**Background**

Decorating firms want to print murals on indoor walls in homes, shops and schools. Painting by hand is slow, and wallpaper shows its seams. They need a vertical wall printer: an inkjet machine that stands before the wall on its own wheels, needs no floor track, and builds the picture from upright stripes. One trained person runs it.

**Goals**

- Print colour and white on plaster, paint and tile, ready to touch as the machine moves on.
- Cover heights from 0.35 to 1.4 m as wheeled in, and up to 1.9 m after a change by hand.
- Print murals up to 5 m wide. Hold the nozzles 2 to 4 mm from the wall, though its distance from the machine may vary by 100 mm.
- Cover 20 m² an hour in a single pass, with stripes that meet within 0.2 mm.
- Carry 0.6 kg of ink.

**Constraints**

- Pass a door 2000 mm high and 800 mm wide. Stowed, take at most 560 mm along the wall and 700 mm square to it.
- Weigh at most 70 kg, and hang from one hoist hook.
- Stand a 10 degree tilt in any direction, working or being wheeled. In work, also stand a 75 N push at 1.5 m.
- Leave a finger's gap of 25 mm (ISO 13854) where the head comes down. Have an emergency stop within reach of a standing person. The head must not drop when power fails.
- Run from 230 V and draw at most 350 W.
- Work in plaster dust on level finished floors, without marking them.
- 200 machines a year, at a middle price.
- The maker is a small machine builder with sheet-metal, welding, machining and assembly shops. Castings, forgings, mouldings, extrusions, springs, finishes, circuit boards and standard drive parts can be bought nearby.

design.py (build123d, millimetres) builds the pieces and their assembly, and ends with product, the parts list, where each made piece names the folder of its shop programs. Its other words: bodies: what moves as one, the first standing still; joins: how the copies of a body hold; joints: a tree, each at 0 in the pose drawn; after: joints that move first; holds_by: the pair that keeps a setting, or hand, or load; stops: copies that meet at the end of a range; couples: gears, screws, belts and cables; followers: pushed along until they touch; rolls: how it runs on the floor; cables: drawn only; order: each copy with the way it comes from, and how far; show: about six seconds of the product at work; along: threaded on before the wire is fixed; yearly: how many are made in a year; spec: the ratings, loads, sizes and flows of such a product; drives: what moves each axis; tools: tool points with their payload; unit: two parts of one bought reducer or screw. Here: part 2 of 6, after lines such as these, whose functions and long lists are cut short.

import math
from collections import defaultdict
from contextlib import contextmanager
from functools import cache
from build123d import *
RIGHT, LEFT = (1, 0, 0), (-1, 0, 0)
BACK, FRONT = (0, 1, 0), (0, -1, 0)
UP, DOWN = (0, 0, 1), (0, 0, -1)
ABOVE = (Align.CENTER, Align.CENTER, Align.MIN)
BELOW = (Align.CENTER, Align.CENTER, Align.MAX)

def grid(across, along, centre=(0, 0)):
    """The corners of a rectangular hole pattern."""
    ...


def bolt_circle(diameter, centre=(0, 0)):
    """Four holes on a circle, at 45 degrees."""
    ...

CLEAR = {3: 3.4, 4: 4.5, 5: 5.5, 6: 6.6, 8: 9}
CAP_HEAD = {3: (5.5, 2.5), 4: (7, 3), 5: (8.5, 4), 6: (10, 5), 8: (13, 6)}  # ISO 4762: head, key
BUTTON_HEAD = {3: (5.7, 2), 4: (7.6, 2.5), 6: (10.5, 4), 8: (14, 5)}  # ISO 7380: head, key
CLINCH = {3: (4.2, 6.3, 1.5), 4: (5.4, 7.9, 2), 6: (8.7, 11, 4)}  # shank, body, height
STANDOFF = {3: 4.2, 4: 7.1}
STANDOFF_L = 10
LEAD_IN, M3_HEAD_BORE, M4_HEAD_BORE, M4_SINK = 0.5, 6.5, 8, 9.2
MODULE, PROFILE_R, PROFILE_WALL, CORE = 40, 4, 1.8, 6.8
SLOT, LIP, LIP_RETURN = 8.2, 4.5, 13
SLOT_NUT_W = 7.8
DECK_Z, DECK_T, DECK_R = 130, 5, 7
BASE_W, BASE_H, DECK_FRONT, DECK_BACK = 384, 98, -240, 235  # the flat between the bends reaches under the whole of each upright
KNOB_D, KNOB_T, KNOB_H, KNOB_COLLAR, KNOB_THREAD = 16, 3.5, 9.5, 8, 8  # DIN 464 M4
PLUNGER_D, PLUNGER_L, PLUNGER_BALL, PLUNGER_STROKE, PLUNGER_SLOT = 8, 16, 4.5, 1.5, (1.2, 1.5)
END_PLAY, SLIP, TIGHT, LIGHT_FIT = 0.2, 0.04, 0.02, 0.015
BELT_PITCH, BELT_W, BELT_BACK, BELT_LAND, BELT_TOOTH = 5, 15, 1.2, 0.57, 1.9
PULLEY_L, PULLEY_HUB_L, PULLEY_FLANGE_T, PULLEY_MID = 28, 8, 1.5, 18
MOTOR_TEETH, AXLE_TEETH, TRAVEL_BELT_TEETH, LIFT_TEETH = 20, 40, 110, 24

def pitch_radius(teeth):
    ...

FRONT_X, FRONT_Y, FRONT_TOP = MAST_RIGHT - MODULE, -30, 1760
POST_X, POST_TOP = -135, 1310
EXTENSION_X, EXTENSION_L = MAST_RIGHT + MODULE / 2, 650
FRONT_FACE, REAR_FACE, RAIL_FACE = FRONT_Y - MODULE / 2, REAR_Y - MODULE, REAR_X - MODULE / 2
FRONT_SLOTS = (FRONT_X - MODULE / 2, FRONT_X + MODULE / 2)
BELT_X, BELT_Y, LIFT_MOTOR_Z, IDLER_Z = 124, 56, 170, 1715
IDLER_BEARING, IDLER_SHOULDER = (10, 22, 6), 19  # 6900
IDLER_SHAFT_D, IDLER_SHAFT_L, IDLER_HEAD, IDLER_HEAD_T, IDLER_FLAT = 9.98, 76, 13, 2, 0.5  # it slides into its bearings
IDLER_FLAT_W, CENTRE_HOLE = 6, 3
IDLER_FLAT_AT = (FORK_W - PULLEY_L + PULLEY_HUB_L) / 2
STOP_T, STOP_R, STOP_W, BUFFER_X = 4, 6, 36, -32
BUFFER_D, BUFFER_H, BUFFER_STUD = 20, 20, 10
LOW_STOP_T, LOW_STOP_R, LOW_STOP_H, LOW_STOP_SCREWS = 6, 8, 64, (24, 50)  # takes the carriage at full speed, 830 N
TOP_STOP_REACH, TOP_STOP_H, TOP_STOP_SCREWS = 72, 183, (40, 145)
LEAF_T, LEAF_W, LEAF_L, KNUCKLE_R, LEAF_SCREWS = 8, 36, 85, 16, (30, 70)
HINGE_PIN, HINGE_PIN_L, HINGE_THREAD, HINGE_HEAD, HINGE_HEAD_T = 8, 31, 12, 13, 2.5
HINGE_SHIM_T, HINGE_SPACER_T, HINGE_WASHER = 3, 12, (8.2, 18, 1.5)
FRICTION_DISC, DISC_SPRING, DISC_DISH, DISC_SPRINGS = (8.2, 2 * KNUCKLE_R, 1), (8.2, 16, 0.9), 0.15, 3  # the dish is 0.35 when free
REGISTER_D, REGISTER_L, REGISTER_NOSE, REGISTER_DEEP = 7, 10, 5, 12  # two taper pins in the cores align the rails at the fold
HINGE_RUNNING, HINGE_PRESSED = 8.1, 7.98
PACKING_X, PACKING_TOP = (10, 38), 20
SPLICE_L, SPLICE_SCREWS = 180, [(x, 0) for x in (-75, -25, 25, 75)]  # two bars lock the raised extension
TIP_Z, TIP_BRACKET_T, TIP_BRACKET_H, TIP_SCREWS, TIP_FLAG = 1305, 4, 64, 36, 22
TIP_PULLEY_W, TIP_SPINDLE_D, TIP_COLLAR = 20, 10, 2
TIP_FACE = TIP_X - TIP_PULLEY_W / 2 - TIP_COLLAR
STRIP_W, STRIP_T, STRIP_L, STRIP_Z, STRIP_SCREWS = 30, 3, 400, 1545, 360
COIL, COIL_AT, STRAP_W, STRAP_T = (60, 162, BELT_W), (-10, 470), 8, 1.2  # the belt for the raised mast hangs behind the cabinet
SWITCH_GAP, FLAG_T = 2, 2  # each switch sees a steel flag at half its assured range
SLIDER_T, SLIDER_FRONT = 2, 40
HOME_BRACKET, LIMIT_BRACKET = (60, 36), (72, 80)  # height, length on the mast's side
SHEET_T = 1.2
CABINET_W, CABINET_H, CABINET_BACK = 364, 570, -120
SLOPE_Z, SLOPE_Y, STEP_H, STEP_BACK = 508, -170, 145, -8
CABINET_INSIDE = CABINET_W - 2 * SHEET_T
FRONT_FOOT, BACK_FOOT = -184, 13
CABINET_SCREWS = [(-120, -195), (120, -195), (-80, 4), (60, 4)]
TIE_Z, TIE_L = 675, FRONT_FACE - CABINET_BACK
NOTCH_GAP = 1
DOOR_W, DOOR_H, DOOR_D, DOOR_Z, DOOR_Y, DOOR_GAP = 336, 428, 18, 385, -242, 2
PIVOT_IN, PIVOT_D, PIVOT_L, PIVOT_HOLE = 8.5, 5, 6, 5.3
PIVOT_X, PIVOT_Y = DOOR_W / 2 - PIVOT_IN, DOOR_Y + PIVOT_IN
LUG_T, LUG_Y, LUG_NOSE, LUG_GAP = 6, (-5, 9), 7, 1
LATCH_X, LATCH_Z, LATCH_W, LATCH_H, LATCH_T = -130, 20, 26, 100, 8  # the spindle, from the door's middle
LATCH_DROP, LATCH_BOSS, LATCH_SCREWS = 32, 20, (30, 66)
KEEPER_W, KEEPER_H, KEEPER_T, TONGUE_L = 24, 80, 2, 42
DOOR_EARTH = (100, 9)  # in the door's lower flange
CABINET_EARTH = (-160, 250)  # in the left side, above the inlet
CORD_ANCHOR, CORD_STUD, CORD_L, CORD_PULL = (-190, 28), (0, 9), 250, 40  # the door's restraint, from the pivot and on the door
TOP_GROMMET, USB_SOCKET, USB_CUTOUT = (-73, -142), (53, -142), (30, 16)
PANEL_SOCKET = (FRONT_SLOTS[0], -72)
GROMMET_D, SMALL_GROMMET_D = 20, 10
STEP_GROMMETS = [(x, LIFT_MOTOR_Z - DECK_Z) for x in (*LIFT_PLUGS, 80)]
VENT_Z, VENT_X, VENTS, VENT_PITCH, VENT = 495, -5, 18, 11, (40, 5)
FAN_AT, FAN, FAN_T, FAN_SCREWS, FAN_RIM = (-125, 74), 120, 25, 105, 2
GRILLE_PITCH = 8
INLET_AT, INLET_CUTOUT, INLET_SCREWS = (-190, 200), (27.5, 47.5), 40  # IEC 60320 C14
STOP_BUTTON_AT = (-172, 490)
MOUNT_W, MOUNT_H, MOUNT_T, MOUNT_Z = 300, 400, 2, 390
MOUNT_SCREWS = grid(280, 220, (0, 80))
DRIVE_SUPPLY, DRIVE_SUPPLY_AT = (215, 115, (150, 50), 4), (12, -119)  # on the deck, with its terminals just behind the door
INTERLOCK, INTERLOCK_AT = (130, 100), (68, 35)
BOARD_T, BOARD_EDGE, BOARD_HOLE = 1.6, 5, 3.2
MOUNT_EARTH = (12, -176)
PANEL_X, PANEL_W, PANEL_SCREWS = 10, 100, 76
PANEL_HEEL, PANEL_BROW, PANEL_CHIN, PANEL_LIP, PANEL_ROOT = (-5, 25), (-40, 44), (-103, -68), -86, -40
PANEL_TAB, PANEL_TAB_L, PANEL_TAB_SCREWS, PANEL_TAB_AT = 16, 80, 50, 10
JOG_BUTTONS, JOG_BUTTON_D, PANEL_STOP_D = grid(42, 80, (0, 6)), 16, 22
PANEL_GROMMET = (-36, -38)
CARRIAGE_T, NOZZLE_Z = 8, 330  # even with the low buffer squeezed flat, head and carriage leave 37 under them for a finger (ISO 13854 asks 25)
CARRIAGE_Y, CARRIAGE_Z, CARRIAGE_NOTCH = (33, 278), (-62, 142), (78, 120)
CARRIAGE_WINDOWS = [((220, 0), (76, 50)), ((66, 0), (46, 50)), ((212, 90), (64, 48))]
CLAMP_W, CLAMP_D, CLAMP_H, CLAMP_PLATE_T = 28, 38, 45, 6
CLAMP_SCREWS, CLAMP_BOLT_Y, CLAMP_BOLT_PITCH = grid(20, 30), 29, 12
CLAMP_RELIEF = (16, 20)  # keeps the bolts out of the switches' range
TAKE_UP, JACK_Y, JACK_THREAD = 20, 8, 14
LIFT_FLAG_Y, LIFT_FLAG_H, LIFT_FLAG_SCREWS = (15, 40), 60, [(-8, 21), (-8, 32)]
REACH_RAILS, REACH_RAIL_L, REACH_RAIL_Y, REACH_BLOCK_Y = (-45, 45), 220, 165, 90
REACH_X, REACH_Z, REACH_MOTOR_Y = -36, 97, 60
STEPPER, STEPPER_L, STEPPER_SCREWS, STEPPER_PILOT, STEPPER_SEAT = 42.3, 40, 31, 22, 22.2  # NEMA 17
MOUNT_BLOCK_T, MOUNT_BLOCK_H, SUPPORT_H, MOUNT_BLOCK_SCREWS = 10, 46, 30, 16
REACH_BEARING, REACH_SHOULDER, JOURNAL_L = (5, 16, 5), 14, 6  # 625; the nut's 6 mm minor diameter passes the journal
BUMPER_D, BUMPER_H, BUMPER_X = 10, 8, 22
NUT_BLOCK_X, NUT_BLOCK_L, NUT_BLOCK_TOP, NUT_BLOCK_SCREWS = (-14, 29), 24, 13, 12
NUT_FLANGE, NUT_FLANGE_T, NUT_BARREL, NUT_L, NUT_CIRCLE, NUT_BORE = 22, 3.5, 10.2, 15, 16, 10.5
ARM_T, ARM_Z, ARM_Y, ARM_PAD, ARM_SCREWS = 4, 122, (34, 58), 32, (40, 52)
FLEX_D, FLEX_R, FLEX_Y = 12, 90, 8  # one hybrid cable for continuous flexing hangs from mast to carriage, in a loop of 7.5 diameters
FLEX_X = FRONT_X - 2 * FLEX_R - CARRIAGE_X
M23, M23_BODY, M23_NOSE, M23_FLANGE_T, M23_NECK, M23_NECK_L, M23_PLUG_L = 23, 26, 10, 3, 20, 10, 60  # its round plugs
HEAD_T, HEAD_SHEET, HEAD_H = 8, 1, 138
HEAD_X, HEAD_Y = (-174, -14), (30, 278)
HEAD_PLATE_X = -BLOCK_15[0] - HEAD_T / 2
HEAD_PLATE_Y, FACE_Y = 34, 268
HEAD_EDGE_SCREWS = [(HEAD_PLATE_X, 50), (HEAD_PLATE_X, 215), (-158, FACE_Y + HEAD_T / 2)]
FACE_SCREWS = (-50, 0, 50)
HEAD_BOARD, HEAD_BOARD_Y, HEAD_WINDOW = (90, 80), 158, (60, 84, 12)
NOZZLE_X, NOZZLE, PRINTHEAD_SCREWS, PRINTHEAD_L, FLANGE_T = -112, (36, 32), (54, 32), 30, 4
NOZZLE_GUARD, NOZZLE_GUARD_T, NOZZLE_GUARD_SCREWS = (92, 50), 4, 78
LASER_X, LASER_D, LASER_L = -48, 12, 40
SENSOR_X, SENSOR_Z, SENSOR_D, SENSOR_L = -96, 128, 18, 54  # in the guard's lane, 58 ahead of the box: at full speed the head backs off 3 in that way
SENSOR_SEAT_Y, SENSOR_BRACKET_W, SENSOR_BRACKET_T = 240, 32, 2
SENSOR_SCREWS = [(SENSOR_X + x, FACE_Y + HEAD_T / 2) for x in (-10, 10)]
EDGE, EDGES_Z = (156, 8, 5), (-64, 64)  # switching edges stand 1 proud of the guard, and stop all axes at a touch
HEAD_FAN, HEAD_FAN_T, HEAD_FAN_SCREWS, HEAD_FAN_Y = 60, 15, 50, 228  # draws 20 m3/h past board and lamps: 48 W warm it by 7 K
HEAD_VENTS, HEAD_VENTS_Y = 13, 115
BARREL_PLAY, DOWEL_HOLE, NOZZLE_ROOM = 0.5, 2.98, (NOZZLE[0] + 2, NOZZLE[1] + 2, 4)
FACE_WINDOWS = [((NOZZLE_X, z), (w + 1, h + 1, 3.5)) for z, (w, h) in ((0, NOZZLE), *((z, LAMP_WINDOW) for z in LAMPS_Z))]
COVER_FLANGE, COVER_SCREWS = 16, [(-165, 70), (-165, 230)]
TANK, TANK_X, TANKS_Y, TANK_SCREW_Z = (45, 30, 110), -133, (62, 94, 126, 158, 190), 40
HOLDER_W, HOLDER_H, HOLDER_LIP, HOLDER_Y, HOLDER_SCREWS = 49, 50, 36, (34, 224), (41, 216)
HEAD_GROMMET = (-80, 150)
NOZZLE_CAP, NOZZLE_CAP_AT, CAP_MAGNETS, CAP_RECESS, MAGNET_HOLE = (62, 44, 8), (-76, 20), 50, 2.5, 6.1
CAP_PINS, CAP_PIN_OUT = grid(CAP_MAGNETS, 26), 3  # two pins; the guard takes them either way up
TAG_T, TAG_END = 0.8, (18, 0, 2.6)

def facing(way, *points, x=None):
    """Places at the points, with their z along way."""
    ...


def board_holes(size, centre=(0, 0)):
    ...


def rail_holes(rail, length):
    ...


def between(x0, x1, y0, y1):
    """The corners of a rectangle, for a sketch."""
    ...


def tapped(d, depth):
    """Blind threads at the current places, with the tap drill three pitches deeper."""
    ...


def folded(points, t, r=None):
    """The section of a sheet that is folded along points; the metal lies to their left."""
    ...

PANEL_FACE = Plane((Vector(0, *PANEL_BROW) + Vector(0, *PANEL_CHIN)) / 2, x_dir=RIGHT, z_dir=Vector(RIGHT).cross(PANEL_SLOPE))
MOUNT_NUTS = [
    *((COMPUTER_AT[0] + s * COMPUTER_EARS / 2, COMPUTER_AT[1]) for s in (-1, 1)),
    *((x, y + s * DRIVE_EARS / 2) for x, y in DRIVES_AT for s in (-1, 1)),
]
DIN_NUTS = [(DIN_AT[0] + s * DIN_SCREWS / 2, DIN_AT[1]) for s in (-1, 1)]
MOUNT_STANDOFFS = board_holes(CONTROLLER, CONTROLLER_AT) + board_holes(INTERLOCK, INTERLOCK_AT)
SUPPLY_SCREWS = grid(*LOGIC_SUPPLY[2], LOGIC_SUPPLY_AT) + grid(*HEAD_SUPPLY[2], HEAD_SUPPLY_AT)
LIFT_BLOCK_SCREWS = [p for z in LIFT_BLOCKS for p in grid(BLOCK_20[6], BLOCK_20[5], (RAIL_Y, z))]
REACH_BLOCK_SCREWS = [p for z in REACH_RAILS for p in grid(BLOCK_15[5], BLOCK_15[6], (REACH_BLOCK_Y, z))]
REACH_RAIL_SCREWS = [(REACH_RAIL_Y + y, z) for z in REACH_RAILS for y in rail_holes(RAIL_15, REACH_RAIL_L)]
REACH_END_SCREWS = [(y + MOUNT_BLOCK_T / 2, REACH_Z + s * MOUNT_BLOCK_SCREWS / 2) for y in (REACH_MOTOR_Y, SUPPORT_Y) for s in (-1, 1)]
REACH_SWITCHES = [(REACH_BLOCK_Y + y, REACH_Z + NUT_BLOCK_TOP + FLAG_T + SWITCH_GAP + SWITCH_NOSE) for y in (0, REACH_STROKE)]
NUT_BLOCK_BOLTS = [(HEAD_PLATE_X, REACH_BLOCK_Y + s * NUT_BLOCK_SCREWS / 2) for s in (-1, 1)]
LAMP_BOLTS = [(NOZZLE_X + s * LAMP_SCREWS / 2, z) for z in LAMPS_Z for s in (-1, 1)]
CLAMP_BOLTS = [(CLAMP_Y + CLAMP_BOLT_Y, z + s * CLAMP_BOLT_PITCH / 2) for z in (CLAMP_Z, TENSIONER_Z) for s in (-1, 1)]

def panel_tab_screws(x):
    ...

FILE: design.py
def make_idler_shaft():
    d = IDLER_BEARING[0]
    with BuildPart() as shaft:
        Cylinder(IDLER_SHAFT_D / 2, IDLER_SHAFT_L, align=ABOVE)
        chamfer(shaft.edges().group_by(Axis.Z)[-1], LEAD_IN)
        Cylinder(IDLER_HEAD / 2, IDLER_HEAD_T, align=BELOW)
        with Locations((d - IDLER_FLAT, 0, IDLER_FLAT_AT)):
            Box(d, d, IDLER_FLAT_W, mode=Mode.SUBTRACT)
        with Locations((0, 0, IDLER_SHAFT_L)):
            Cone(0, CENTRE_HOLE / 2, CENTRE_HOLE / 2, align=BELOW, mode=Mode.SUBTRACT)
    return shaft.part


def make_low_stop():
    """Its nose is no wider than the buffer, so that no steel ledge lies under the carriage plate."""
    root = -LOW_STOP_R - LOW_STOP_T - 2
    with BuildPart() as stop:
        with BuildSketch(Plane.XZ):
            add(folded([(0, -LOW_STOP_H), (0, 0), (root, 0)], LOW_STOP_T, LOW_STOP_R))
        extrude(amount=STOP_W / 2, both=True)
        with BuildSketch():
            Polygon((root, -STOP_W / 2), (root, STOP_W / 2), (BUFFER_X, BUFFER_D / 2), (BUFFER_X, -BUFFER_D / 2), align=None)
            with Locations((BUFFER_X, 0)):
                Circle(BUFFER_D / 2)
        extrude(amount=-LOW_STOP_T)
        with Locations((BUFFER_X, 0)):
            Hole(6 / 2)
        with Locations(*facing(LEFT, *((0, 0, -z) for z in LOW_STOP_SCREWS))):
            Hole(CLEAR[6] / 2)
    return stop.part


def make_top_stop():
    web, clear = -STOP_W / 2 - 2, 3 * STOP_T
    with BuildPart() as stop:
        with BuildSketch(Plane.XY.offset(clear)):
            add(folded([(-TOP_STOP_REACH, web), (0, web), (0, STOP_W / 2)], STOP_T, STOP_R))
        extrude(amount=TOP_STOP_H - clear)
        with BuildSketch(Plane.YZ.offset(-TOP_STOP_REACH)):
            add(folded([(web, 2 * clear), (web, 0), (STOP_W / 2, 0)], STOP_T, STOP_R))
        extrude(amount=TOP_STOP_REACH - clear)
        with Locations((BUFFER_X, 0)):
            Hole(CLEAR[6] / 2)
        with Locations(*facing(LEFT, *((0, 0, z) for z in TOP_STOP_SCREWS))):
            Hole(CLEAR[6] / 2)
    return stop.part


def hinge_leaf(pin_hole):
    near, far = (MODULE - LEAF_W) / 2, (MODULE + LEAF_W) / 2
    with BuildPart() as leaf:
        with BuildSketch() as outline:
            Polygon(*between(near, far, -LEAF_L, 0), align=None)
            Circle(KNUCKLE_R)
            fillet([v for v in outline.vertices() if v.X > 0], 4)
        extrude(amount=LEAF_T / 2, both=True)
        Hole(pin_hole / 2)
        with Locations(*((MODULE / 2, -z) for z in LEAF_SCREWS)):
            Hole(CLEAR[6] / 2)
    return leaf.part


def make_mast_leaf():
    return hinge_leaf(HINGE_RUNNING)


def make_extension_leaf():
    return hinge_leaf(HINGE_PRESSED)


def make_hinge_pin():
    with BuildPart() as pin:
        Cylinder(HINGE_PIN / 2, HINGE_PIN_L, align=ABOVE)
        chamfer(pin.edges().group_by(Axis.Z)[-1], 2 * LEAD_IN)
        Cylinder(HINGE_HEAD / 2, HINGE_HEAD_T, align=BELOW)
    return pin.part


def hinge_packing(t):
    with BuildPart() as packing:
        with BuildSketch() as outline:
            Polygon(*between(*PACKING_X, -LEAF_L, -PACKING_TOP), align=None)
            fillet(outline.vertices(), 4)
        extrude(amount=t / 2, both=True)
        with Locations(*((MODULE / 2, -z) for z in LEAF_SCREWS)):
            Hole(CLEAR[6] / 2)
    return packing.part


def make_hinge_shim():
    return hinge_packing(HINGE_SHIM_T)


def make_hinge_spacer():
    return hinge_packing(HINGE_SPACER_T)


def make_tip_bracket():
    face, axis = TIP_FACE - EXTENSION_X, BELT_Y - REAR_FACE
    flag = SWITCH_GAP - MODULE / 2  # the short leg faces the fold switch
    with BuildPart() as bracket:
        with BuildSketch():
            add(folded([(face, axis - 16), (face, 0), (flag, 0), (flag, -TIP_FLAG)], TIP_BRACKET_T))
        extrude(amount=TIP_BRACKET_H / 2, both=True)
        chamfer(bracket.edges().filter_by(Axis.X).group_by(Axis.Y)[0], 18)
        with Locations(*facing(RIGHT, (face, axis, 0))):
            Hole(6 / 2)
        with Locations(*facing(FRONT, *((0, 0, s * TIP_SCREWS / 2) for s in (-1, 1)))):
            Hole(CLEAR[6] / 2)
    return bracket.part


def make_tip_spindle():
    with BuildPart() as spindle:
        Cylinder((TIP_SPINDLE_D - SLIP) / 2, TIP_PULLEY_W, align=ABOVE)
        chamfer(spindle.edges().group_by(Axis.Z)[-1], LEAD_IN)
        Cylinder(IDLER_HEAD / 2, TIP_COLLAR, align=BELOW)
        Hole(CLEAR[6] / 2)
    return spindle.part


def make_wear_strip():
    with BuildPart() as strip:
        Box(STRIP_L, STRIP_W, STRIP_T, align=ABOVE)
        with GridLocations(STRIP_SCREWS / 2, 1, 3, 1):
            Hole(CLEAR[5] / 2)
    return strip.part


def switch_bracket(height, side):
    """An angle round the rear upright's front right edge."""
    with BuildPart() as bracket:
        with BuildSketch():
            add(folded([(1 - SLIDER_FRONT, -SLIDER_T), (SLIDER_T, -SLIDER_T), (SLIDER_T, side)], SLIDER_T))
        extrude(amount=height / 2, both=True)
        fillet(bracket.edges().filter_by(Axis.X).group_by(Axis.Y)[-1] + bracket.edges().filter_by(Axis.Y).group_by(Axis.X)[0], 3)
        with Locations(*facing(FRONT, (-MODULE / 2, 0, 0))):
            Hole(CLEAR[4] / 2)
        with Locations(*facing(RIGHT, (0, MODULE / 2, 0))):
            Hole(CLEAR[6] / 2)
    return bracket.part


def make_home_bracket():
    return switch_bracket(*HOME_BRACKET)


def make_limit_bracket():
    return switch_bracket(*LIMIT_BRACKET)


# ---------------------------------------------------------------- cabinet and panel


def make_cabinet_front():
    with BuildPart() as front:
        with BuildSketch(Plane.YZ):
            add(folded([(CABINET_BACK, CABINET_H), (SLOPE_Y, CABINET_H), (DECK_FRONT, SLOPE_Z), (DECK_FRONT, 0), (FRONT_FOOT, 0)], SHEET_T))
        extrude(amount=CABINET_INSIDE / 2, both=True)
        with BuildSketch(*facing(FRONT, (0, DECK_FRONT, DOOR_Z - DECK_Z))):
            RectangleRounded(DOOR_W + 2 * DOOR_GAP, DOOR_H + 2 * DOOR_GAP, DOOR_GAP)
        extrude(amount=-SHEET_T, mode=Mode.SUBTRACT)
        with BuildSketch(Plane.XY.offset(CABINET_H)):
            with Locations(TOP_GROMMET):
                Circle(GROMMET_D / 2)
            with Locations(USB_SOCKET):
                RectangleRounded(*USB_CUTOUT, 2)
        extrude(amount=-SHEET_T, mode=Mode.SUBTRACT)
        with BuildSketch():  # the foot passes round the drive supply
            with Locations(DRIVE_SUPPLY_AT):
                RectangleRounded(DRIVE_SUPPLY[1] + 4 * NOTCH_GAP, DRIVE_SUPPLY[0] + 4 * NOTCH_GAP, 2)
        extrude(amount=SHEET_T, mode=Mode.SUBTRACT)
        with Locations(*CABINET_SCREWS[:2]):
            Hole(CLINCH[6][0] / 2, 2 * SHEET_T)
    return front.part


def make_cabinet_back():
    with BuildPart() as back:
        with BuildSketch(Plane.YZ):
            add(folded([(BACK_FOOT, SHEET_T), (STEP_BACK, SHEET_T), (STEP_BACK, STEP_H), (CABINET_BACK, STEP_H), (CABINET_BACK, CABINET_H - SHEET_T)], SHEET_T))
        extrude(amount=CABINET_INSIDE / 2, both=True)
        with BuildSketch():  # notches for the post and the front upright
            for x, width in ((POST_X, MODULE), (FRONT_X, 2 * MODULE)):
                Polygon(*between(x - width / 2 - NOTCH_GAP, x + width / 2 + NOTCH_GAP, FRONT_FACE - NOTCH_GAP, BACK_FOOT), align=None)
        extrude(amount=STEP_H, mode=Mode.SUBTRACT)
        with BuildSketch(*facing(FRONT, (VENT_X, CABINET_BACK, VENT_Z))):
            with GridLocations(VENT_PITCH, 1, VENTS, 1):
                SlotOverall(*VENT, rotation=90)
        extrude(amount=SHEET_T, mode=Mode.SUBTRACT)
        with BuildSketch(*facing(FRONT, (COIL_AT[0], CABINET_BACK, COIL_AT[1] - DECK_Z))):  # for the strap round the long belt
            with Locations((0, COIL[0] / 2 - 2), (0, COIL[1] / 2 + 1.5)):
                SlotOverall(STRAP_W + 4, 3)
        extrude(amount=SHEET_T, mode=Mode.SUBTRACT)
        with Locations(*facing(FRONT, *((x, CABINET_BACK, TIE_Z - DECK_Z) for x in (POST_X, *FRONT_SLOTS)))):
            Hole(CLINCH[6][0] / 2)
        with Locations(*facing(FRONT, *((x, CABINET_BACK, MOUNT_Z - DECK_Z + z) for x, z in MOUNT_SCREWS))):
            Hole(STANDOFF[4] / 2)
        with Locations(*facing(FRONT, *((x, STEP_BACK, z) for x, z in STEP_GROMMETS))):
            Hole(GROMMET_D / 2)
        with Locations(PANEL_SOCKET):
            Hole(16.2 / 2)  # GX16
        with Locations(*CABINET_SCREWS[2:]):
            Hole(CLINCH[6][0] / 2)
    return back.part


def cabinet_side_outline():
    with BuildSketch() as outline:
        Polygon((DECK_FRONT, 0), (STEP_BACK, 0), (STEP_BACK, STEP_H), (CABINET_BACK, STEP_H),
                (CABINET_BACK, CABINET_H), (SLOPE_Y, CABINET_H), (DECK_FRONT, SLOPE_Z), align=None)
        fillet(outline.vertices(), 2 * SHEET_T)
    return outline.sketch


def make_cabinet_right_side():
    with BuildPart() as side:
        extrude(cabinet_side_outline(), amount=SHEET_T)
    return side.part


def fan_grille(size, screws):
    """Slots before a fan, and the holes for its screws."""
    radius = size / 2 - 2 * FAN_RIM
    side = math.ceil(radius / GRILLE_PITCH) - 1
    with BuildSketch() as grille:
        for x in range(-side * GRILLE_PITCH, side * GRILLE_PITCH + 1, GRILLE_PITCH):
            with Locations((x, 0)):
                SlotOverall(2 * round(math.sqrt(radius**2 - x**2)), VENT[1], rotation=90)
        with GridLocations(screws, screws, 2, 2):
            Circle(CLEAR[4] / 2)
    return grille.sketch


def make_cabinet_left_side():
    with BuildPart() as side:
        with BuildSketch():
            add(cabinet_side_outline())
            with Locations(FAN_AT):
                add(fan_grille(FAN, FAN_SCREWS), mode=Mode.SUBTRACT)
            with Locations(INLET_AT):
                RectangleRounded(*INLET_CUTOUT, 1, mode=Mode.SUBTRACT)
                with GridLocations(INLET_SCREWS, 1, 2, 1):
                    Circle(CLINCH[3][0] / 2, mode=Mode.SUBTRACT)
            with Locations(STOP_BUTTON_AT):
                Circle(22.3 / 2, mode=Mode.SUBTRACT)  # IEC 60947-5-1
            with Locations(CABINET_EARTH):
                Circle(4 / 2, mode=Mode.SUBTRACT)
        extrude(amount=SHEET_T)
    return side.part


def make_door_lug():
    with BuildPart() as lug:
        with BuildSketch() as outline:
            Polygon(*between(-LUG_NOSE, CABINET_INSIDE / 2 - PIVOT_X, *LUG_Y), align=None)
            fillet(outline.vertices().group_by(Axis.X)[0], 3)
        extrude(amount=LUG_T)
        Hole(4 / 2)
    return lug.part


def make_door_header():
    """It joins the side walls above the door, and carries the upper pivot and the restraint."""
    x, y = CORD_ANCHOR
    with BuildPart() as header:
        with BuildSketch() as outline:
            Polygon(*between(-CABINET_INSIDE / 2 - PIVOT_X, CABINET_INSIDE / 2 - PIVOT_X, *LUG_Y), align=None)
            Polygon(*between(x - 10, x + 10, LUG_Y[1], y + 10), align=None)
            fillet([v for v in outline.vertices() if abs(v.X - x) < 11], 5)
        extrude(amount=LUG_T)
        with Locations((0, 0), CORD_ANCHOR):
            Hole(4 / 2)
    return header.part


def make_door_keeper():
    with BuildPart() as keeper:
        with BuildSketch() as outline:
            Polygon(*between(0, KEEPER_W, -KEEPER_H / 2, KEEPER_H / 2), align=None)
            fillet(outline.vertices().group_by(Axis.X)[-1], 8)
        extrude(amount=-KEEPER_T)
    return keeper.part


def make_door():
    with BuildPart() as door:
        for plane, across, along in ((Plane.XZ, DOOR_W, DOOR_H), (Plane.YZ, DOOR_H, DOOR_W)):
            with BuildSketch(plane):
                add(folded([(across / 2, -DOOR_D), (across / 2, 0), (-across / 2, 0), (-across / 2, -DOOR_D)], SHEET_T))
            extrude(amount=along / 2 - 2 * SHEET_T, both=True)
        with Locations(*facing(FRONT, (PIVOT_X, 0, -PIVOT_IN))):
            Hole(PIVOT_HOLE / 2)
        with Locations(*facing(FRONT, (DOOR_EARTH[0], -DOOR_H / 2, -DOOR_EARTH[1])), *facing(BACK, (CORD_STUD[0], DOOR_H / 2, -CORD_STUD[1]))):
            Hole(4 / 2, 2 * SHEET_T)
        with Locations((LATCH_X, LATCH_Z)):
            Hole(LATCH_BOSS / 2 + 0.25)
        with Locations(*((LATCH_X, LATCH_Z - z) for z in LATCH_SCREWS)):
            Hole(CLEAR[4] / 2)
    return door.part


def make_mounting_plate():
    with BuildPart() as plate:
        with BuildSketch():
            RectangleRounded(MOUNT_W, MOUNT_H, 5)
            for points, d in ((MOUNT_SCREWS, CLEAR[5]), (SUPPLY_SCREWS, CLEAR[3]), (MOUNT_STANDOFFS, STANDOFF[3]), ([*MOUNT_NUTS, *DIN_NUTS, MOUNT_EARTH], CLINCH[4][0])):
                with Locations(*points):
                    Circle(d / 2, mode=Mode.SUBTRACT)
        extrude(amount=-MOUNT_T)
    return plate.part


def bare_board(size):
    with BuildPart() as board:
        Box(*size, BOARD_T, align=ABOVE)
        with Locations(*board_holes(size)):
            Hole(BOARD_HOLE / 2)
    return board.part


def make_interlock_board():
    return bare_board(INTERLOCK)


def make_panel_housing():
    half, depth = PANEL_W / 2, PANEL_CHIN[0]
    with BuildPart() as housing:
        with BuildSketch():
            add(folded([(half, depth), (half, 0), (-half, 0), (-half, depth)], SHEET_T))
        extrude(amount=PANEL_W, both=True)
        with BuildSketch(Plane.YZ):
            Polygon((0, PANEL_HEEL[1]), PANEL_HEEL, PANEL_BROW, PANEL_CHIN, (depth, PANEL_LIP), (PANEL_HEEL[0], PANEL_ROOT), (0, PANEL_ROOT), align=None)
        extrude(amount=half, both=True, mode=Mode.INTERSECT)
        with BuildSketch(Plane.YZ):  # the underside
            add(folded([(depth + 3, PANEL_LIP), (0, PANEL_ROOT - 3), (0, 0)], SHEET_T))
        extrude(amount=half - 2.5 * SHEET_T, both=True)
        with Locations(*facing(FRONT, *((s * PANEL_SCREWS / 2, 0, 0) for s in (-1, 1)))):
            Hole(CLEAR[6] / 2)
        with Locations(*facing(RIGHT, *panel_tab_screws(0))):
            Hole(3.8 / 2)
        with Locations(*facing(RIGHT, (half, *PANEL_GROMMET))):
            Hole(SMALL_GROMMET_D / 2, 2 * SHEET_T)
    return housing.part


def make_panel_face():
    half = PANEL_W / 2 - SHEET_T
    with BuildPart() as face:
        with BuildSketch(Plane.YZ):
            add(folded([(PANEL_HEEL[0] + 2, PANEL_HEEL[1]), PANEL_BROW, PANEL_CHIN, (PANEL_CHIN[0], PANEL_LIP)], SHEET_T))
        extrude(amount=half - 0.3, both=True)
        with BuildSketch(PANEL_FACE):  # reliefs for the tabs
            with GridLocations(2 * half, 1, 2, 1):
                Rectangle(6 * SHEET_T, PANEL_TAB_L + 3)
        extrude(amount=-SHEET_T, mode=Mode.SUBTRACT)
        with BuildSketch(PANEL_FACE.location * Plane.XZ.location):
            add(folded([(half, -PANEL_TAB), (half, 0), (-half, 0), (-half, -PANEL_TAB)], SHEET_T))
        extrude(amount=PANEL_TAB_L / 2, both=True)
        with Locations(PANEL_FACE):
            Hole(PANEL_STOP_D / 2 + 0.15, 2 * SHEET_T)
            with Locations(*JOG_BUTTONS):
                Hole(JOG_BUTTON_D / 2 + 0.15, 2 * SHEET_T)
        with Locations(*facing(RIGHT, *panel_tab_screws(0))):
            Hole(CLINCH[3][0] / 2)
    return face.part


# ---------------------------------------------------------------- carriage and head


def make_carriage_plate():
    (y0, y1), (z0, z1), (notch_y, notch_z) = CARRIAGE_Y, CARRIAGE_Z, CARRIAGE_NOTCH
    with BuildPart() as plate:
        with BuildSketch() as outline:
            Polygon((y0, z0), (y1, z0), (y1, z1), (notch_y, z1), (notch_y, notch_z), (y0, notch_z), align=None)
            fillet(outline.vertices(), 6)
            for centre, size in CARRIAGE_WINDOWS:
                with Locations(centre):
                    RectangleRounded(*size, 10, mode=Mode.SUBTRACT)
        extrude(amount=CARRIAGE_T)
        with Locations(*LIFT_BLOCK_SCREWS, *REACH_END_SCREWS):
            Hole(CLEAR[5] / 2)
        with Locations(*((y, REACH_Z) for y in ARM_SCREWS)):
            Hole(CLEAR[4] / 2)
        with Locations(*CLAMP_BOLTS):
            Hole(5 / 2)
        with Locations(*REACH_RAIL_SCREWS):
            Hole(3 / 2)
        with Locations(*REACH_SWITCHES):
            Hole(4 / 2)
    return plate.part


def belt_block():
    """One end of the belt is clamped to its front; its ear is bolted to the carriage plate from the right."""
    with BuildPart() as block:
        with BuildSketch():
            Polygon(*between(-CLAMP_W / 2, CLAMP_W / 2, 0, CLAMP_D), align=None)
            Polygon(*between(CLAMP_W / 2 - CLAMP_RELIEF[0], CLAMP_W / 2, CLAMP_RELIEF[1], CLAMP_D), align=None, mode=Mode.SUBTRACT)
        extrude(amount=CLAMP_H / 2, both=True)
        with Locations(*facing(FRONT, *((x, 0, z) for x, z in CLAMP_SCREWS))):
            tapped(4, 10)
    return block.part


def make_belt_clamp():
    with BuildPart() as clamp:
        add(belt_block())
        with Locations((0, JACK_Y), *facing(LEFT, *((0, CLAMP_BOLT_Y, s * CLAMP_BOLT_PITCH / 2) for s in (-1, 1)))):
            Hole(CLEAR[5] / 2)
        with Locations(*((x, y, CLAMP_H / 2) for x, y in LIFT_FLAG_SCREWS)):
            tapped(4, 7.5)
    return clamp.part


def make_belt_tensioner():
    with BuildPart() as tensioner:
        add(belt_block())
        with BuildSketch(Plane.YZ):
            with Locations((CLAMP_BOLT_Y, 0)):
                SlotCenterToCenter(CLAMP_BOLT_PITCH + TAKE_UP, CLEAR[5], rotation=90)
        extrude(amount=-CLAMP_W, mode=Mode.SUBTRACT)
        with Locations((0, JACK_Y, -CLAMP_H / 2)):
            Hole(5 / 2)
            Hole(CLEAR[6] / 2, CLAMP_H - JACK_THREAD)
    return tensioner.part

def make_lift_flag():
    """It stands on the belt clamp, and covers the home switch for the lowest 50 mm, which are run down at a crawl."""
    with BuildPart() as flag:
        with BuildSketch(Plane.XZ.offset(-LIFT_FLAG_Y[1])):
            add(folded([(0.5 - CLAMP_W / 2, 0), (CLAMP_W / 2, 0), (CLAMP_W / 2, LIFT_FLAG_H)], FLAG_T))
        extrude(amount=LIFT_FLAG_Y[1] - LIFT_FLAG_Y[0])
        fillet(flag.edges().filter_by(Axis.X).group_by(Axis.Z)[-1], 3)
        with Locations(*LIFT_FLAG_SCREWS):
            Hole(5 / 2)
    return flag.part


def make_reach_flag():
    """Its tongue trips a switch about 4 mm before each bumper."""
    with BuildPart() as flag:
        with BuildSketch():
            RectangleRounded(12, NUT_BLOCK_L, 2)
            RectangleRounded(-HEAD_PLATE_X - SWITCH_GAP, 10, 2, align=(Align.MIN, Align.CENTER))
            with GridLocations(1, NUT_BLOCK_SCREWS, 1, 2):
                Circle(CLEAR[4] / 2, mode=Mode.SUBTRACT)
        extrude(amount=FLAG_T)
    return flag.part


def screw_block(height):
    """A block that stands on the carriage plate and carries the lead screw at its origin."""
    with BuildPart() as block:
        with BuildSketch() as outline:
            Polygon(*between(-height / 2, -REACH_X, -height / 2, height / 2), align=None)
            fillet(outline.vertices().group_by(Axis.X)[0], 5)
        extrude(amount=MOUNT_BLOCK_T)
        with Locations(*facing(RIGHT, *((-REACH_X, s * MOUNT_BLOCK_SCREWS / 2, MOUNT_BLOCK_T / 2) for s in (-1, 1)))):
            tapped(5, 10)
    return block.part


def make_stepper_mount():
    with BuildPart() as mount:
        add(screw_block(MOUNT_BLOCK_H))
        Hole(STEPPER_SEAT / 2)
        with Locations(*((x, y, MOUNT_BLOCK_T) for x, y in grid(STEPPER_SCREWS, STEPPER_SCREWS))):
            CounterBoreHole(CLEAR[3] / 2, M3_HEAD_BORE / 2, 3.5)
    return mount.part


def make_screw_support():
    _, outside, width = REACH_BEARING
    with BuildPart() as support:
        add(screw_block(SUPPORT_H))
        with Locations((0, 0, MOUNT_BLOCK_T)):
            CounterBoreHole(REACH_SHOULDER / 2, (outside - LIGHT_FIT) / 2, width)
        chamfer(support.faces().sort_by(Axis.Z)[-1].inner_wires().edges(), LEAD_IN)
    return support.part


def make_nut_block():
    with BuildPart() as block:
        with BuildSketch(Plane.XZ):
            Polygon(*between(*NUT_BLOCK_X, HEAD_H / 2 + HEAD_SHEET - REACH_Z, NUT_BLOCK_TOP), align=None)
        extrude(amount=NUT_BLOCK_L / 2, both=True)
        with Locations(*facing(BACK, (0, NUT_BLOCK_L / 2, 0))):
            Hole(NUT_BORE / 2)
            with Locations(*bolt_circle(NUT_CIRCLE)):
                tapped(3, 8)
        with Locations(*((x - REACH_X, y - REACH_BLOCK_Y) for x, y in NUT_BLOCK_BOLTS)):
            Hole(CLEAR[4] / 2)
    return block.part


def make_cable_arm():
    (front, back), root = ARM_Y, -4 * ARM_T
    (x0, y0), _, _, (x1, y1) = grid(ARM_PAD, ARM_PAD, (FLEX_X, FLEX_Y))
    with BuildPart() as arm:
        with BuildSketch(Plane.XZ.offset(-back)):
            add(folded([(0, REACH_Z - 8), (0, ARM_Z + ARM_T), (root, ARM_Z + ARM_T)], ARM_T))
        extrude(amount=back - front)
        with BuildSketch(Plane.XY.offset(ARM_Z)) as shelf:
            Polygon((root, front), (root, back), (x1, y1), (x0, y1), (x0, y0), (x1, y0), align=None)
            fillet(shelf.vertices().group_by(Axis.X)[0], 12)
        extrude(amount=ARM_T)
        with Locations(*facing(LEFT, *((0, y, REACH_Z) for y in ARM_SCREWS))):
            Hole(4 / 2)
        with Locations((FLEX_X, FLEX_Y, ARM_Z)):
            Hole((M23_NECK + BARREL_PLAY) / 2)
    return arm.part


def make_head_plate():
    with BuildPart() as plate:
        with BuildSketch():
            Polygon(*between(HEAD_PLATE_Y, FACE_Y, -HEAD_H / 2, HEAD_H / 2), align=None)
            with Locations((HEAD_BOARD_Y, 0)):
                RectangleRounded(*HEAD_WINDOW, mode=Mode.SUBTRACT)
        extrude(amount=HEAD_T / 2, both=True)
        with Locations(*((y, z, HEAD_T / 2) for y, z in REACH_BLOCK_SCREWS)):
            CounterBoreHole(CLEAR[3] / 2, M3_HEAD_BORE / 2, 1.5)
        with Locations(*board_holes(HEAD_BOARD, (HEAD_BOARD_Y, 0))):
            Hole(3 / 2)
        for way in (FRONT, BACK):
            with Locations(*facing(way, *((y, way[1] * HEAD_H / 2, 0) for _, y in HEAD_EDGE_SCREWS[:2] + NUT_BLOCK_BOLTS * (way == FRONT)))):
                tapped(4, 8.5)
        with Locations(*facing(RIGHT, *((FACE_Y, z, 0) for z in FACE_SCREWS))):
            tapped(4, 8.5)
    return plate.part


def make_sensor_bracket():
    """It stands on the head box; the second one hangs under it."""
    height = SENSOR_Z - HEAD_H / 2 - HEAD_SHEET
    with BuildPart() as bracket:
        with BuildSketch(Plane.YZ):
            add(folded([(SENSOR_SEAT_Y - SENSOR_BRACKET_T, height + SENSOR_D - 4), (SENSOR_SEAT_Y - SENSOR_BRACKET_T, 0), (HEAD_Y[1], 0)], SENSOR_BRACKET_T))
        extrude(amount=SENSOR_BRACKET_W / 2, both=True)
        fillet(bracket.edges().filter_by(Axis.Y).group_by(Axis.Z)[-1], 8)
        with Locations(*facing(BACK, (0, SENSOR_SEAT_Y, height))):
            Hole((SENSOR_D + BARREL_PLAY) / 2)
        with Locations(*((x - SENSOR_X, y) for x, y in SENSOR_SCREWS)):
            Hole(CLEAR[4] / 2)
    return bracket.part


def make_face_plate():
    with BuildPart() as plate:
        with BuildSketch():
            Polygon(*between(*HEAD_X, -HEAD_H / 2, HEAD_H / 2), align=None)
            for centre, window in FACE_WINDOWS:
                with Locations(centre):
                    RectangleRounded(*window, mode=Mode.SUBTRACT)
        extrude(amount=HEAD_T)
        with Locations(*((HEAD_PLATE_X, z, HEAD_T) for z in FACE_SCREWS)):
            CounterBoreHole(CLEAR[4] / 2, M4_HEAD_BORE / 2, 4.5)
        with Locations(*grid(*PRINTHEAD_SCREWS, (NOZZLE_X, 0)), *LAMP_BOLTS):
            Hole(3 / 2)
        with Locations((NOZZLE_X, 0)):
            with GridLocations(PRINTHEAD_SCREWS[0], 1, 2, 1):
                Hole(DOWEL_HOLE / 2)  # the printhead's dowels
            with GridLocations(NOZZLE_GUARD_SCREWS, 1, 2, 1):
                Hole(CLEAR[3] / 2)
        with Locations(*((LASER_X, z) for z in EDGES_Z)):
            Hole(CLEAR[3] / 2)  # for the leads of the switching edges
        with Locations((LASER_X, 0)):
            Hole((LASER_D + BARREL_PLAY) / 2)
        for way in (FRONT, BACK):
            with Locations(*facing(way, *((x, way[1] * HEAD_H / 2, HEAD_T / 2) for x, _ in HEAD_EDGE_SCREWS[2:] + SENSOR_SCREWS))):
                tapped(4, 8.5)
    return plate.part


def make_nozzle_guard():
    with BuildPart() as guard:
        with BuildSketch():
            RectangleRounded(*NOZZLE_GUARD, 6)
            RectangleRounded(*NOZZLE_ROOM, mode=Mode.SUBTRACT)
        extrude(amount=NOZZLE_GUARD_T)
        with GridLocations(NOZZLE_GUARD_SCREWS, 1, 2, 1):
            Hole(3 / 2)
        with Locations(*CAP_PINS):
            Hole(CLEAR[3] / 2)
    return guard.part


def make_head_box():
    (y0, y1), top = HEAD_Y, HEAD_H / 2 + HEAD_SHEET
    with BuildPart() as box:
        with BuildSketch(Plane.YZ.offset(HEAD_X[0])):
            add(folded([(y1, top), (y0, top), (y0, 3 * HEAD_SHEET - top)], HEAD_SHEET))
        extrude(amount=HEAD_X[1] - HEAD_X[0])
        with Locations(*HEAD_EDGE_SCREWS, *SENSOR_SCREWS, *COVER_SCREWS):
            Hole(5 / 2)
        with BuildSketch(Plane.XY.offset(top)):
            with Locations(*NUT_BLOCK_BOLTS):
                Circle(5 / 2)
            with Locations(*((TANK_X, y) for y in HOLDER_SCREWS)):
                Circle(CLINCH[4][0] / 2)
            with Locations(*((TANK_X, y) for y in TANKS_Y)):
                Circle(10 / 2)
            with Locations(HEAD_GROMMET):
                Circle(GROMMET_D / 2)
        extrude(amount=-HEAD_SHEET, mode=Mode.SUBTRACT)
        with BuildSketch(*facing(BACK, (NOZZLE_CAP_AT[0], y0, NOZZLE_CAP_AT[1]))):  # the parked cap's wet seal lies free in this window
            RectangleRounded(*NOZZLE_ROOM)
            with Locations(*CAP_PINS):
                Circle(4 / 2)
        extrude(amount=HEAD_SHEET, mode=Mode.SUBTRACT)
    return box.part


def make_head_floor():
    (y0, y1), top = HEAD_Y, HEAD_H / 2 + HEAD_SHEET
    with BuildPart() as floor:
        with BuildSketch(Plane.YZ.offset(HEAD_X[0])):
            add(folded([(y0 - HEAD_SHEET, COVER_FLANGE - top), (y0 - HEAD_SHEET, -top), (y1, -top)], HEAD_SHEET))
        extrude(amount=HEAD_X[1] - HEAD_X[0])
        with Locations(*HEAD_EDGE_SCREWS, *SENSOR_SCREWS, *COVER_SCREWS):
            Hole(5 / 2)
        with Locations(HEAD_GROMMET):
            Hole(GROMMET_D / 2)
    return floor.part


def make_head_cover():
    y0, y1 = HEAD_Y[0] + 2.5 * HEAD_SHEET, FACE_Y - 0.5
    with BuildPart() as cover:
        with BuildSketch(Plane.XZ.offset(-y1)):
            add(folded([(COVER_FLANGE, HEAD_H / 2), (0, HEAD_H / 2), (0, -HEAD_H / 2), (COVER_FLANGE, -HEAD_H / 2)], HEAD_SHEET))
        extrude(amount=y1 - y0)
        with BuildSketch(Plane.YZ):
            with Locations((HEAD_VENTS_Y, 0)):
                with GridLocations(VENT_PITCH, 70, HEAD_VENTS, 2):
                    SlotOverall(*VENT, rotation=90)
            with Locations((HEAD_FAN_Y, 0)):
                add(fan_grille(HEAD_FAN, HEAD_FAN_SCREWS))
        extrude(amount=HEAD_SHEET, mode=Mode.SUBTRACT)
        with Locations(*((x - HEAD_X[0], y) for x, y in COVER_SCREWS)):
            Hole(CLINCH[4][0] / 2)
    return cover.part


def make_tank_holder():
    right = TANK[0] / 2 + HEAD_SHEET
    with BuildPart() as holder:
        with BuildSketch(Plane.XZ.offset(-HOLDER_Y[1])):
            add(folded([(right - HOLDER_W, HOLDER_LIP), (right - HOLDER_W, 0), (right, 0), (right, HOLDER_H)], HEAD_SHEET))
        extrude(amount=HOLDER_Y[1] - HOLDER_Y[0])
        with Locations(*((0, y) for y in TANKS_Y)):
            Hole(10 / 2)
        with Locations(*((0, y) for y in HOLDER_SCREWS)):
            Hole(CLEAR[4] / 2)
        with Locations(*facing(RIGHT, *((right, y, HEAD_SHEET + TANK_SCREW_Z) for y in TANKS_Y))):
            Hole(5 / 2, 2 * HEAD_SHEET)
    return holder.part


def make_nozzle_cap():
    """It seals the nozzles at rest; a syringe on its port draws ink through tubes, dampers and head to prime or clear them."""
    with BuildPart() as cap:
        with BuildSketch():
            RectangleRounded(*NOZZLE_CAP[:2], 6)
        extrude(amount=-NOZZLE_CAP[2])
        with BuildSketch():
            RectangleRounded(*NOZZLE_ROOM)
        extrude(amount=-CAP_RECESS, mode=Mode.SUBTRACT)
        with GridLocations(CAP_MAGNETS, 1, 2, 1):
            Hole(MAGNET_HOLE / 2, 3)
        with Locations(*CAP_PINS[::2]):
            Hole(DOWEL_HOLE / 2)
        Hole(5 / 2)
    return cap.part


# ---------------------------------------------------------------- standard parts


def make_cap_screw(d, length):
    head, key = CAP_HEAD[d]
    with BuildPart() as screw:
        Cylinder(d / 2, length, align=BELOW)
        Cylinder(head / 2, d, align=ABOVE)
        chamfer(screw.edges().group_by(Axis.Z)[0] + screw.edges().group_by(Axis.Z)[-1], d / 10)
        with BuildSketch(Plane.XY.offset(d)):
            RegularPolygon(key / 2, 6, major_radius=False)
        extrude(amount=-0.55 * d, mode=Mode.SUBTRACT)
    return screw.part


def make_button_screw(d, length):
    (head, key), high = BUTTON_HEAD[d], 0.55 * d
    with BuildPart() as screw:
        with BuildSketch(Plane.XZ):
            with BuildLine():
                Polyline((0.22 * head, high), (0, high), (0, -length), (0.4 * d, -length), (d / 2, 0.1 * d - length), (d / 2, 0), (head / 2, 0))
                ThreePointArc((head / 2, 0), (0.41 * head, 0.55 * high), (0.22 * head, high))
            make_face()
        revolve(axis=Axis.Z)
        with BuildSketch(Plane.XY.offset(high)):
            RegularPolygon(key / 2, 6, major_radius=False)
        extrude(amount=-0.6 * high, mode=Mode.SUBTRACT)
    return screw.part


def make_countersunk_screw(d, length):
    with BuildPart() as screw:
        Cylinder(d / 2, length, align=BELOW)
        Cone(d / 2, 1.12 * d, 0.62 * d, align=BELOW)
        with BuildSketch():
            RegularPolygon(BUTTON_HEAD[d][1] / 2, 6, major_radius=False)
        extrude(amount=-0.45 * d, mode=Mode.SUBTRACT)
    return screw.part


def make_set_screw(d, length):
    with BuildPart() as screw:
        Cylinder(d / 2, length, align=BELOW)
        chamfer(screw.edges().group_by(Axis.Z)[0], d / 8)
        with BuildSketch():
            RegularPolygon(d / 4, 6, major_radius=False)
        extrude(amount=-0.4 * length, mode=Mode.SUBTRACT)
    return screw.part


def make_pivot_screw():
    with BuildPart() as screw:
        Cylinder(4 / 2, 8, align=BELOW)
        Cylinder(PIVOT_D / 2, PIVOT_L, align=ABOVE)
        with Locations((0, 0, PIVOT_L)):
            Cylinder(9 / 2, 4, align=ABOVE)
        with BuildSketch(Plane.XY.offset(PIVOT_L + 4)):
            RegularPolygon(2.5 / 2, 6, major_radius=False)
        extrude(amount=-2, mode=Mode.SUBTRACT)
    return screw.part


def make_nut(d, flats, height, collar=0):
    with BuildPart() as nut:
        with BuildSketch():
            RegularPolygon(flats / 2, 6, major_radius=False)
        extrude(amount=height)
        Cylinder(0.46 * flats, height + collar, align=ABOVE)
        Hole(d / 2)
    return nut.part


def make_ring(bore, outside, height):
    with BuildPart() as ring:
        Cylinder(outside / 2, height, align=ABOVE)
        Hole(bore / 2)
    return ring.part


def make_pin(d, length):
    with BuildPart() as pin:
        Cylinder(d / 2, length, align=ABOVE)
        chamfer(pin.edges().filter_by(GeomType.CIRCLE), min(d, length) / 10)
    return pin.part


def make_register_pin():
    with BuildPart() as pin:
        with Locations((0, 0, 1)):
            Cylinder(REGISTER_D / 2, REGISTER_L + 1, align=BELOW)
            Cone(REGISTER_D / 2, REGISTER_D / 2 - 1.5, REGISTER_NOSE - 1, align=ABOVE)
        chamfer(pin.edges().group_by(Axis.Z)[0], LEAD_IN)
    return pin.part


def make_disc_spring():
    bore, outside, t = DISC_SPRING
    with BuildPart() as spring:
        with BuildSketch(Plane.XZ):
            Polygon((bore / 2, DISC_DISH), (outside / 2, 0), (outside / 2, t), (bore / 2, DISC_DISH + t), align=None)
        revolve(axis=Axis.Z)
    return spring.part


def make_strap():
    """Round the coiled belt and through the wall behind it, whose face lies on z = 0."""
    low, high = COIL[0] / 2 - 0.5, COIL[1] / 2
    with BuildPart() as strap:
        with BuildSketch(Plane.YZ) as loop:
            Polygon(*between(low - STRAP_T, high + STRAP_T, -SHEET_T - STRAP_T, BELT_W + STRAP_T), align=None)
            fillet(loop.vertices(), STRAP_T)
            Polygon(*between(low, high, -SHEET_T, BELT_W), align=None, mode=Mode.SUBTRACT)
        extrude(amount=STRAP_W / 2, both=True)
    return strap.part


def make_clinch_nut(d):
    shank, body, height = CLINCH[d]
    with BuildPart() as nut:
        Cylinder(body / 2, height, align=ABOVE)
        Cylinder(shank / 2, 0.9, align=BELOW)
        Hole(d / 2)
    return nut.part


def make_pillar():
    with BuildPart() as pillar:
        with BuildSketch():
            RegularPolygon(5.5 / 2, 6, major_radius=False)
        extrude(amount=STANDOFF_L)
        Cylinder(3 / 2, 6, align=BELOW)
        with Locations((0, 0, STANDOFF_L)):
            Hole(3 / 2, 6)
    return pillar.part


def make_slot_nut(d):
    """A hammer nut for slot 8; the slot runs along x, and the profile's face lies on z = 0."""
    with BuildPart() as nut:
        for length, height in ((19, -5), (SLOT_NUT_W, 2.2)):
            with BuildSketch(Plane.XY.offset(-LIP)) as outline:
                Rectangle(SLOT_NUT_W, length)
                fillet([v for v in outline.vertices() if v.X * v.Y > 0], 3.5)  # these corners let it turn
            extrude(amount=height)
        with BuildSketch(Plane.YZ):
            Polygon((-7, -LIP - 5), (7, -LIP - 5), (12 + LIP, 0), (-12 - LIP, 0), align=None)
        extrude(amount=4, both=True, mode=Mode.INTERSECT)
        Hole(d / 2)
    return nut.part


def make_splice_bar():
    """A joining bar for slot 8; it lies as a slot nut does."""
    half = [(SLOT_NUT_W / 2, 2.2 - LIP), (SLOT_NUT_W / 2, -LIP), (9.5, -LIP), (9.5, -LIP - 3.5), (6, -LIP - 7)]
    with BuildPart() as bar:
        with BuildSketch(Plane.YZ):
            Polygon(*half[::-1], *((-y, z) for y, z in half), align=None)
        extrude(amount=SPLICE_L / 2, both=True)
        with Locations(*SPLICE_SCREWS):
            Hole(6 / 2)
    return bar.part


def make_key(side, length):
    with BuildPart() as key:
        with BuildSketch():
            SlotOverall(length, side)
        extrude(amount=side)
    return key.part


def race(bearing):
    return bearing[0] + 0.32 * (bearing[1] - bearing[0])


def make_inner_ring(bearing):
    return make_ring(bearing[0], race(bearing), bearing[2])


def make_outer_ring(bearing):
    with BuildPart() as ring:
        add(make_ring(race(bearing) + 0.1, bearing[1], bearing[2]))
        with Locations((0, 0, 0), (0, 0, bearing[2])):  # the seals lie a little deep
            Hole((bearing[0] + bearing[1] - race(bearing)) / 2, 0.3)
    return ring.part


def make_eye_bolt():  # DIN 580 M12
    with BuildPart() as bolt:
        Cylinder(12 / 2, 20.5, align=BELOW)
        chamfer(bolt.edges().group_by(Axis.Z)[0], 1)
        Cylinder(30 / 2, 4.5, align=ABOVE)
        with Locations((0, 0, 4.5)):
            Cone(14.7, 3.4, 5.5, align=ABOVE)
        with Locations(*facing(FRONT, (0, 0, 26))):
            Torus(21, 6)
    return bolt.part


def make_buffer():
    with BuildPart() as buffer:
        Cylinder(BUFFER_D / 2, BUFFER_H, align=ABOVE)
        fillet(buffer.edges().group_by(Axis.Z)[-1], 2)
        Cylinder(6 / 2, BUFFER_STUD, align=BELOW)
    return buffer.part


def make_ball_plunger():
    """Its nose lies on z = 0."""
    with BuildPart() as plunger:
        Cylinder(PLUNGER_D / 2, PLUNGER_L, align=BELOW)
        chamfer(plunger.edges().filter_by(GeomType.CIRCLE), LEAD_IN)
        Hole(PLUNGER_BALL / 2 + 0.05, 10)
        with Locations((0, 0, -PLUNGER_L)):
            Box(PLUNGER_D, *PLUNGER_SLOT, align=ABOVE, mode=Mode.SUBTRACT)
    return plunger.part


def make_plunger_ball():
    with BuildPart() as ball:
        with Locations((0, 0, PLUNGER_STROKE - PLUNGER_BALL / 2)):
            Sphere(PLUNGER_BALL / 2)
    return ball.part


def make_pull_knob():  # the knurl is not drawn
    with BuildPart() as knob:
        with Locations((0, 0, KNOB_H)):
            Cylinder(KNOB_D / 2, KNOB_T, align=BELOW)
        chamfer(knob.edges().filter_by(GeomType.CIRCLE), LEAD_IN)
        Cylinder(KNOB_COLLAR / 2, KNOB_H - KNOB_T, align=ABOVE)
        Cylinder(4 / 2, KNOB_THREAD, align=BELOW)
        chamfer(knob.edges().group_by(Axis.Z)[0], LEAD_IN)
    return knob.part


def make_bumper():
    with BuildPart() as bumper:
        Cone(0.42 * BUMPER_D, BUMPER_D / 2, BUMPER_H, align=BELOW)
    return bumper.part


def make_grommet(hole, panel, blind=False):
    with BuildPart() as grommet:
        Cylinder(hole / 2 + 2.5, 2, align=ABOVE)
        Cylinder(hole / 2, panel, align=BELOW)
        with Locations((0, 0, -panel)):
            Cone(hole / 2 - 0.5, hole / 2 + 1.2, 2, align=BELOW)  # the lip that is pushed through
        fillet(grommet.edges().group_by(Axis.Z)[-1], 1.2)
        with Locations((0, 0, 2 - blind)):
            Cylinder(0.375 * hole, panel + 4, align=BELOW, mode=Mode.SUBTRACT)
    return grommet.part


def make_gland():  # M12 x 1.5
    with BuildPart() as gland:
        add(make_nut(6.5, 15, 3.5))
        Cylinder(12 / 2, 16)
        with Locations((0, 0, 5.5)):
            Cylinder(16.7 / 2, 16.5, align=ABOVE)
        fillet(gland.edges().group_by(Axis.Z)[-1], 3)
        Hole(6.5 / 2)
    return gland.part


def make_cable_bush(hole, wall):
    with BuildPart() as bush:
        Cylinder(hole / 2 + 2, 0.8, align=ABOVE)
        Cylinder(hole / 2, wall + 2, align=BELOW)
        chamfer(bush.edges().group_by(Axis.Z)[0], 0.3)
        Hole(hole / 2 - 1)
    return bush.part


def make_ring_tag():
    with BuildPart() as tag:
        Cylinder(4, TAG_T, align=ABOVE)
        with Locations((6, 0, 0)):
            Box(8, 4, TAG_T, align=ABOVE)
        with Locations(*facing(LEFT, TAG_END)):
            Cylinder(2.5, 10, align=ABOVE)
        Hole(4.3 / 2, 1)
    return tag.part


# ---------------------------------------------------------------- bought drive parts


def rail_section(rail, play=0):
    w, h, waist = rail[0] / 2 + play, rail[1], rail[2] / 2 + play
    half = [(w, 0), (w, 0.45 * h), (waist, 0.58 * h), (waist, 0.68 * h), (w, 0.8 * h), (w, 0.95 * h + play), (w - 0.05 * h, h + play)]
    with BuildSketch(Plane.YZ) as section:
        Polygon(*half, *((-y, z) for y, z in half[::-1]), align=None)
    return section.sketch


def make_rail(rail, length):
    with BuildPart() as bar:
        extrude(rail_section(rail), amount=length / 2, both=True)
        with Locations(*((x, 0, rail[1]) for x in rail_holes(rail, length))):
            CounterBoreHole(rail[4] / 2, rail[5] / 2, rail[6], depth=rail[1])
    return bar.part


def make_guide_block(rail, block):
    top, under, width, length, steel, along, across, thread, deep = block
    with BuildPart() as guide:
        with Locations((0, 0, under)):
            Box(steel, width, top - under, align=ABOVE)
            Box(length, width - 1, top - under - 1, align=ABOVE)  # end caps with wipers
        extrude(rail_section(rail, 0.15), amount=length, both=True, mode=Mode.SUBTRACT)
        with Locations(*((x, y, top) for x, y in grid(along, across))):
            Hole(thread / 2, deep)
    return guide.part


def belt_runs(small, large, centres):
    """The slant of a belt's two runs, and their length."""
    slant = math.asin((pitch_radius(small) - pitch_radius(large)) / centres)
    return slant, centres * math.cos(slant)


def groove_phases(small, large, centres):
    """The angle of one groove of each pulley, at which it meets a tooth of the belt."""
    slant, run = belt_runs(small, large, centres)
    start = 90 - math.degrees(slant)
    return start + 180 / small, start + (run / BELT_PITCH - 0.5) * 360 / large


def make_belt(teeth, small, large, centres):
    """Round the first pulley at the origin and the second on the x axis."""
    (slant, run), r1, r2 = belt_runs(small, large, centres), pitch_radius(small), pitch_radius(large)
    sin, cos, wrap = math.sin(slant), math.cos(slant), r2 * (math.pi - 2 * slant)

    def point(s, out):
        if s < run:
            return (r1 + out) * sin + s * cos, (r1 + out) * cos - s * sin
        if s < run + wrap:
            turn = math.pi / 2 - slant - (s - run) / r2
            return centres + (r2 + out) * math.cos(turn), (r2 + out) * math.sin(turn)
        if s < 2 * run + wrap:
            return centres + (r2 + out) * sin - (s - run - wrap) * cos, -(r2 + out) * cos - (s - run - wrap) * sin
        turn = slant - math.pi / 2 - (s - 2 * run - wrap) / r1
        return (r1 + out) * math.cos(turn), (r1 + out) * math.sin(turn)

    tooth = [(-1.55, 0), (-0.8, BELT_TOOTH), (0.8, BELT_TOOTH), (1.55, 0)]
    a, b, c, d = (point(s, BELT_BACK) for s in (0, run, run + wrap, 2 * run + wrap))
    with BuildLine() as back:
        Line(a, b)
        ThreePointArc(b, (centres + r2 + BELT_BACK, 0), c)
        Line(c, d)
        ThreePointArc(d, (-r1 - BELT_BACK, 0), a)
    inside = Wire.make_polygon([point((k + 0.5) * BELT_PITCH + s, -BELT_LAND - deep) for k in range(teeth) for s, deep in tooth])
    with BuildPart() as belt:
        extrude(Face(back.wire(), [inside]), amount=BELT_W, dir=UP)
    return belt.part


def make_clamp_plate():
    """Its grooved face lies on z = 0, and the belt runs along y."""
    with BuildPart() as plate:
        Box(CLAMP_W, CLAMP_H, CLAMP_PLATE_T, align=ABOVE)
        with BuildSketch(Plane.YZ):
            with GridLocations(BELT_PITCH, 1, CLAMP_H // BELT_PITCH, 1):
                SlotOverall(2 * BELT_TOOTH + 0.5, 3.3, rotation=90)
        extrude(amount=CLAMP_W, both=True, mode=Mode.SUBTRACT)
        with Locations(*CLAMP_SCREWS):
            Hole(CLEAR[4] / 2)
    return plate.part


def pulley_teeth(teeth, phase):
    tip = pitch_radius(teeth) - BELT_LAND
    with BuildSketch() as wheel:
        Circle(tip)
        with PolarLocations(tip, teeth, start_angle=phase):
            SlotOverall(2 * BELT_TOOTH + 0.5, 3.3, mode=Mode.SUBTRACT)
    return wheel.sketch


def make_pulley(teeth, bore, hub, key, phase):
    """The hub's end lies on z = 0; the keyway and the set screw point along +y."""
    with BuildPart() as pulley:
        with BuildSketch(Plane.XY.offset(PULLEY_HUB_L)):
            add(pulley_teeth(teeth, phase))
        extrude(amount=PULLEY_L - PULLEY_HUB_L)
        with Locations((0, 0, PULLEY_HUB_L), (0, 0, PULLEY_L - PULLEY_FLANGE_T)):
            Cylinder(round(pitch_radius(teeth) + 2), PULLEY_FLANGE_T, align=ABOVE)
        Cylinder(hub / 2, PULLEY_HUB_L, align=ABOVE)
        Hole(bore / 2)
        if key:
            Box(key, bore / 2 + key / 2 - 0.2, 2 * PULLEY_L, align=(Align.CENTER, Align.MIN, Align.CENTER), mode=Mode.SUBTRACT)
        with Locations(*facing(BACK, (0, 0, PULLEY_HUB_L / 2))):
            Cylinder(4 / 2, hub, align=ABOVE, mode=Mode.SUBTRACT)
    return pulley.part


def make_tip_pulley():
    with BuildPart() as pulley:
        extrude(pulley_teeth(LIFT_TEETH, 0), amount=TIP_PULLEY_W)
        with Locations((0, 0, 0), (0, 0, TIP_PULLEY_W - PULLEY_FLANGE_T)):
            Cylinder(round(pitch_radius(LIFT_TEETH) + 2), PULLEY_FLANGE_T, align=ABOVE)
        Hole(race(IDLER_BEARING) / 2 + 0.05)
    return pulley.part
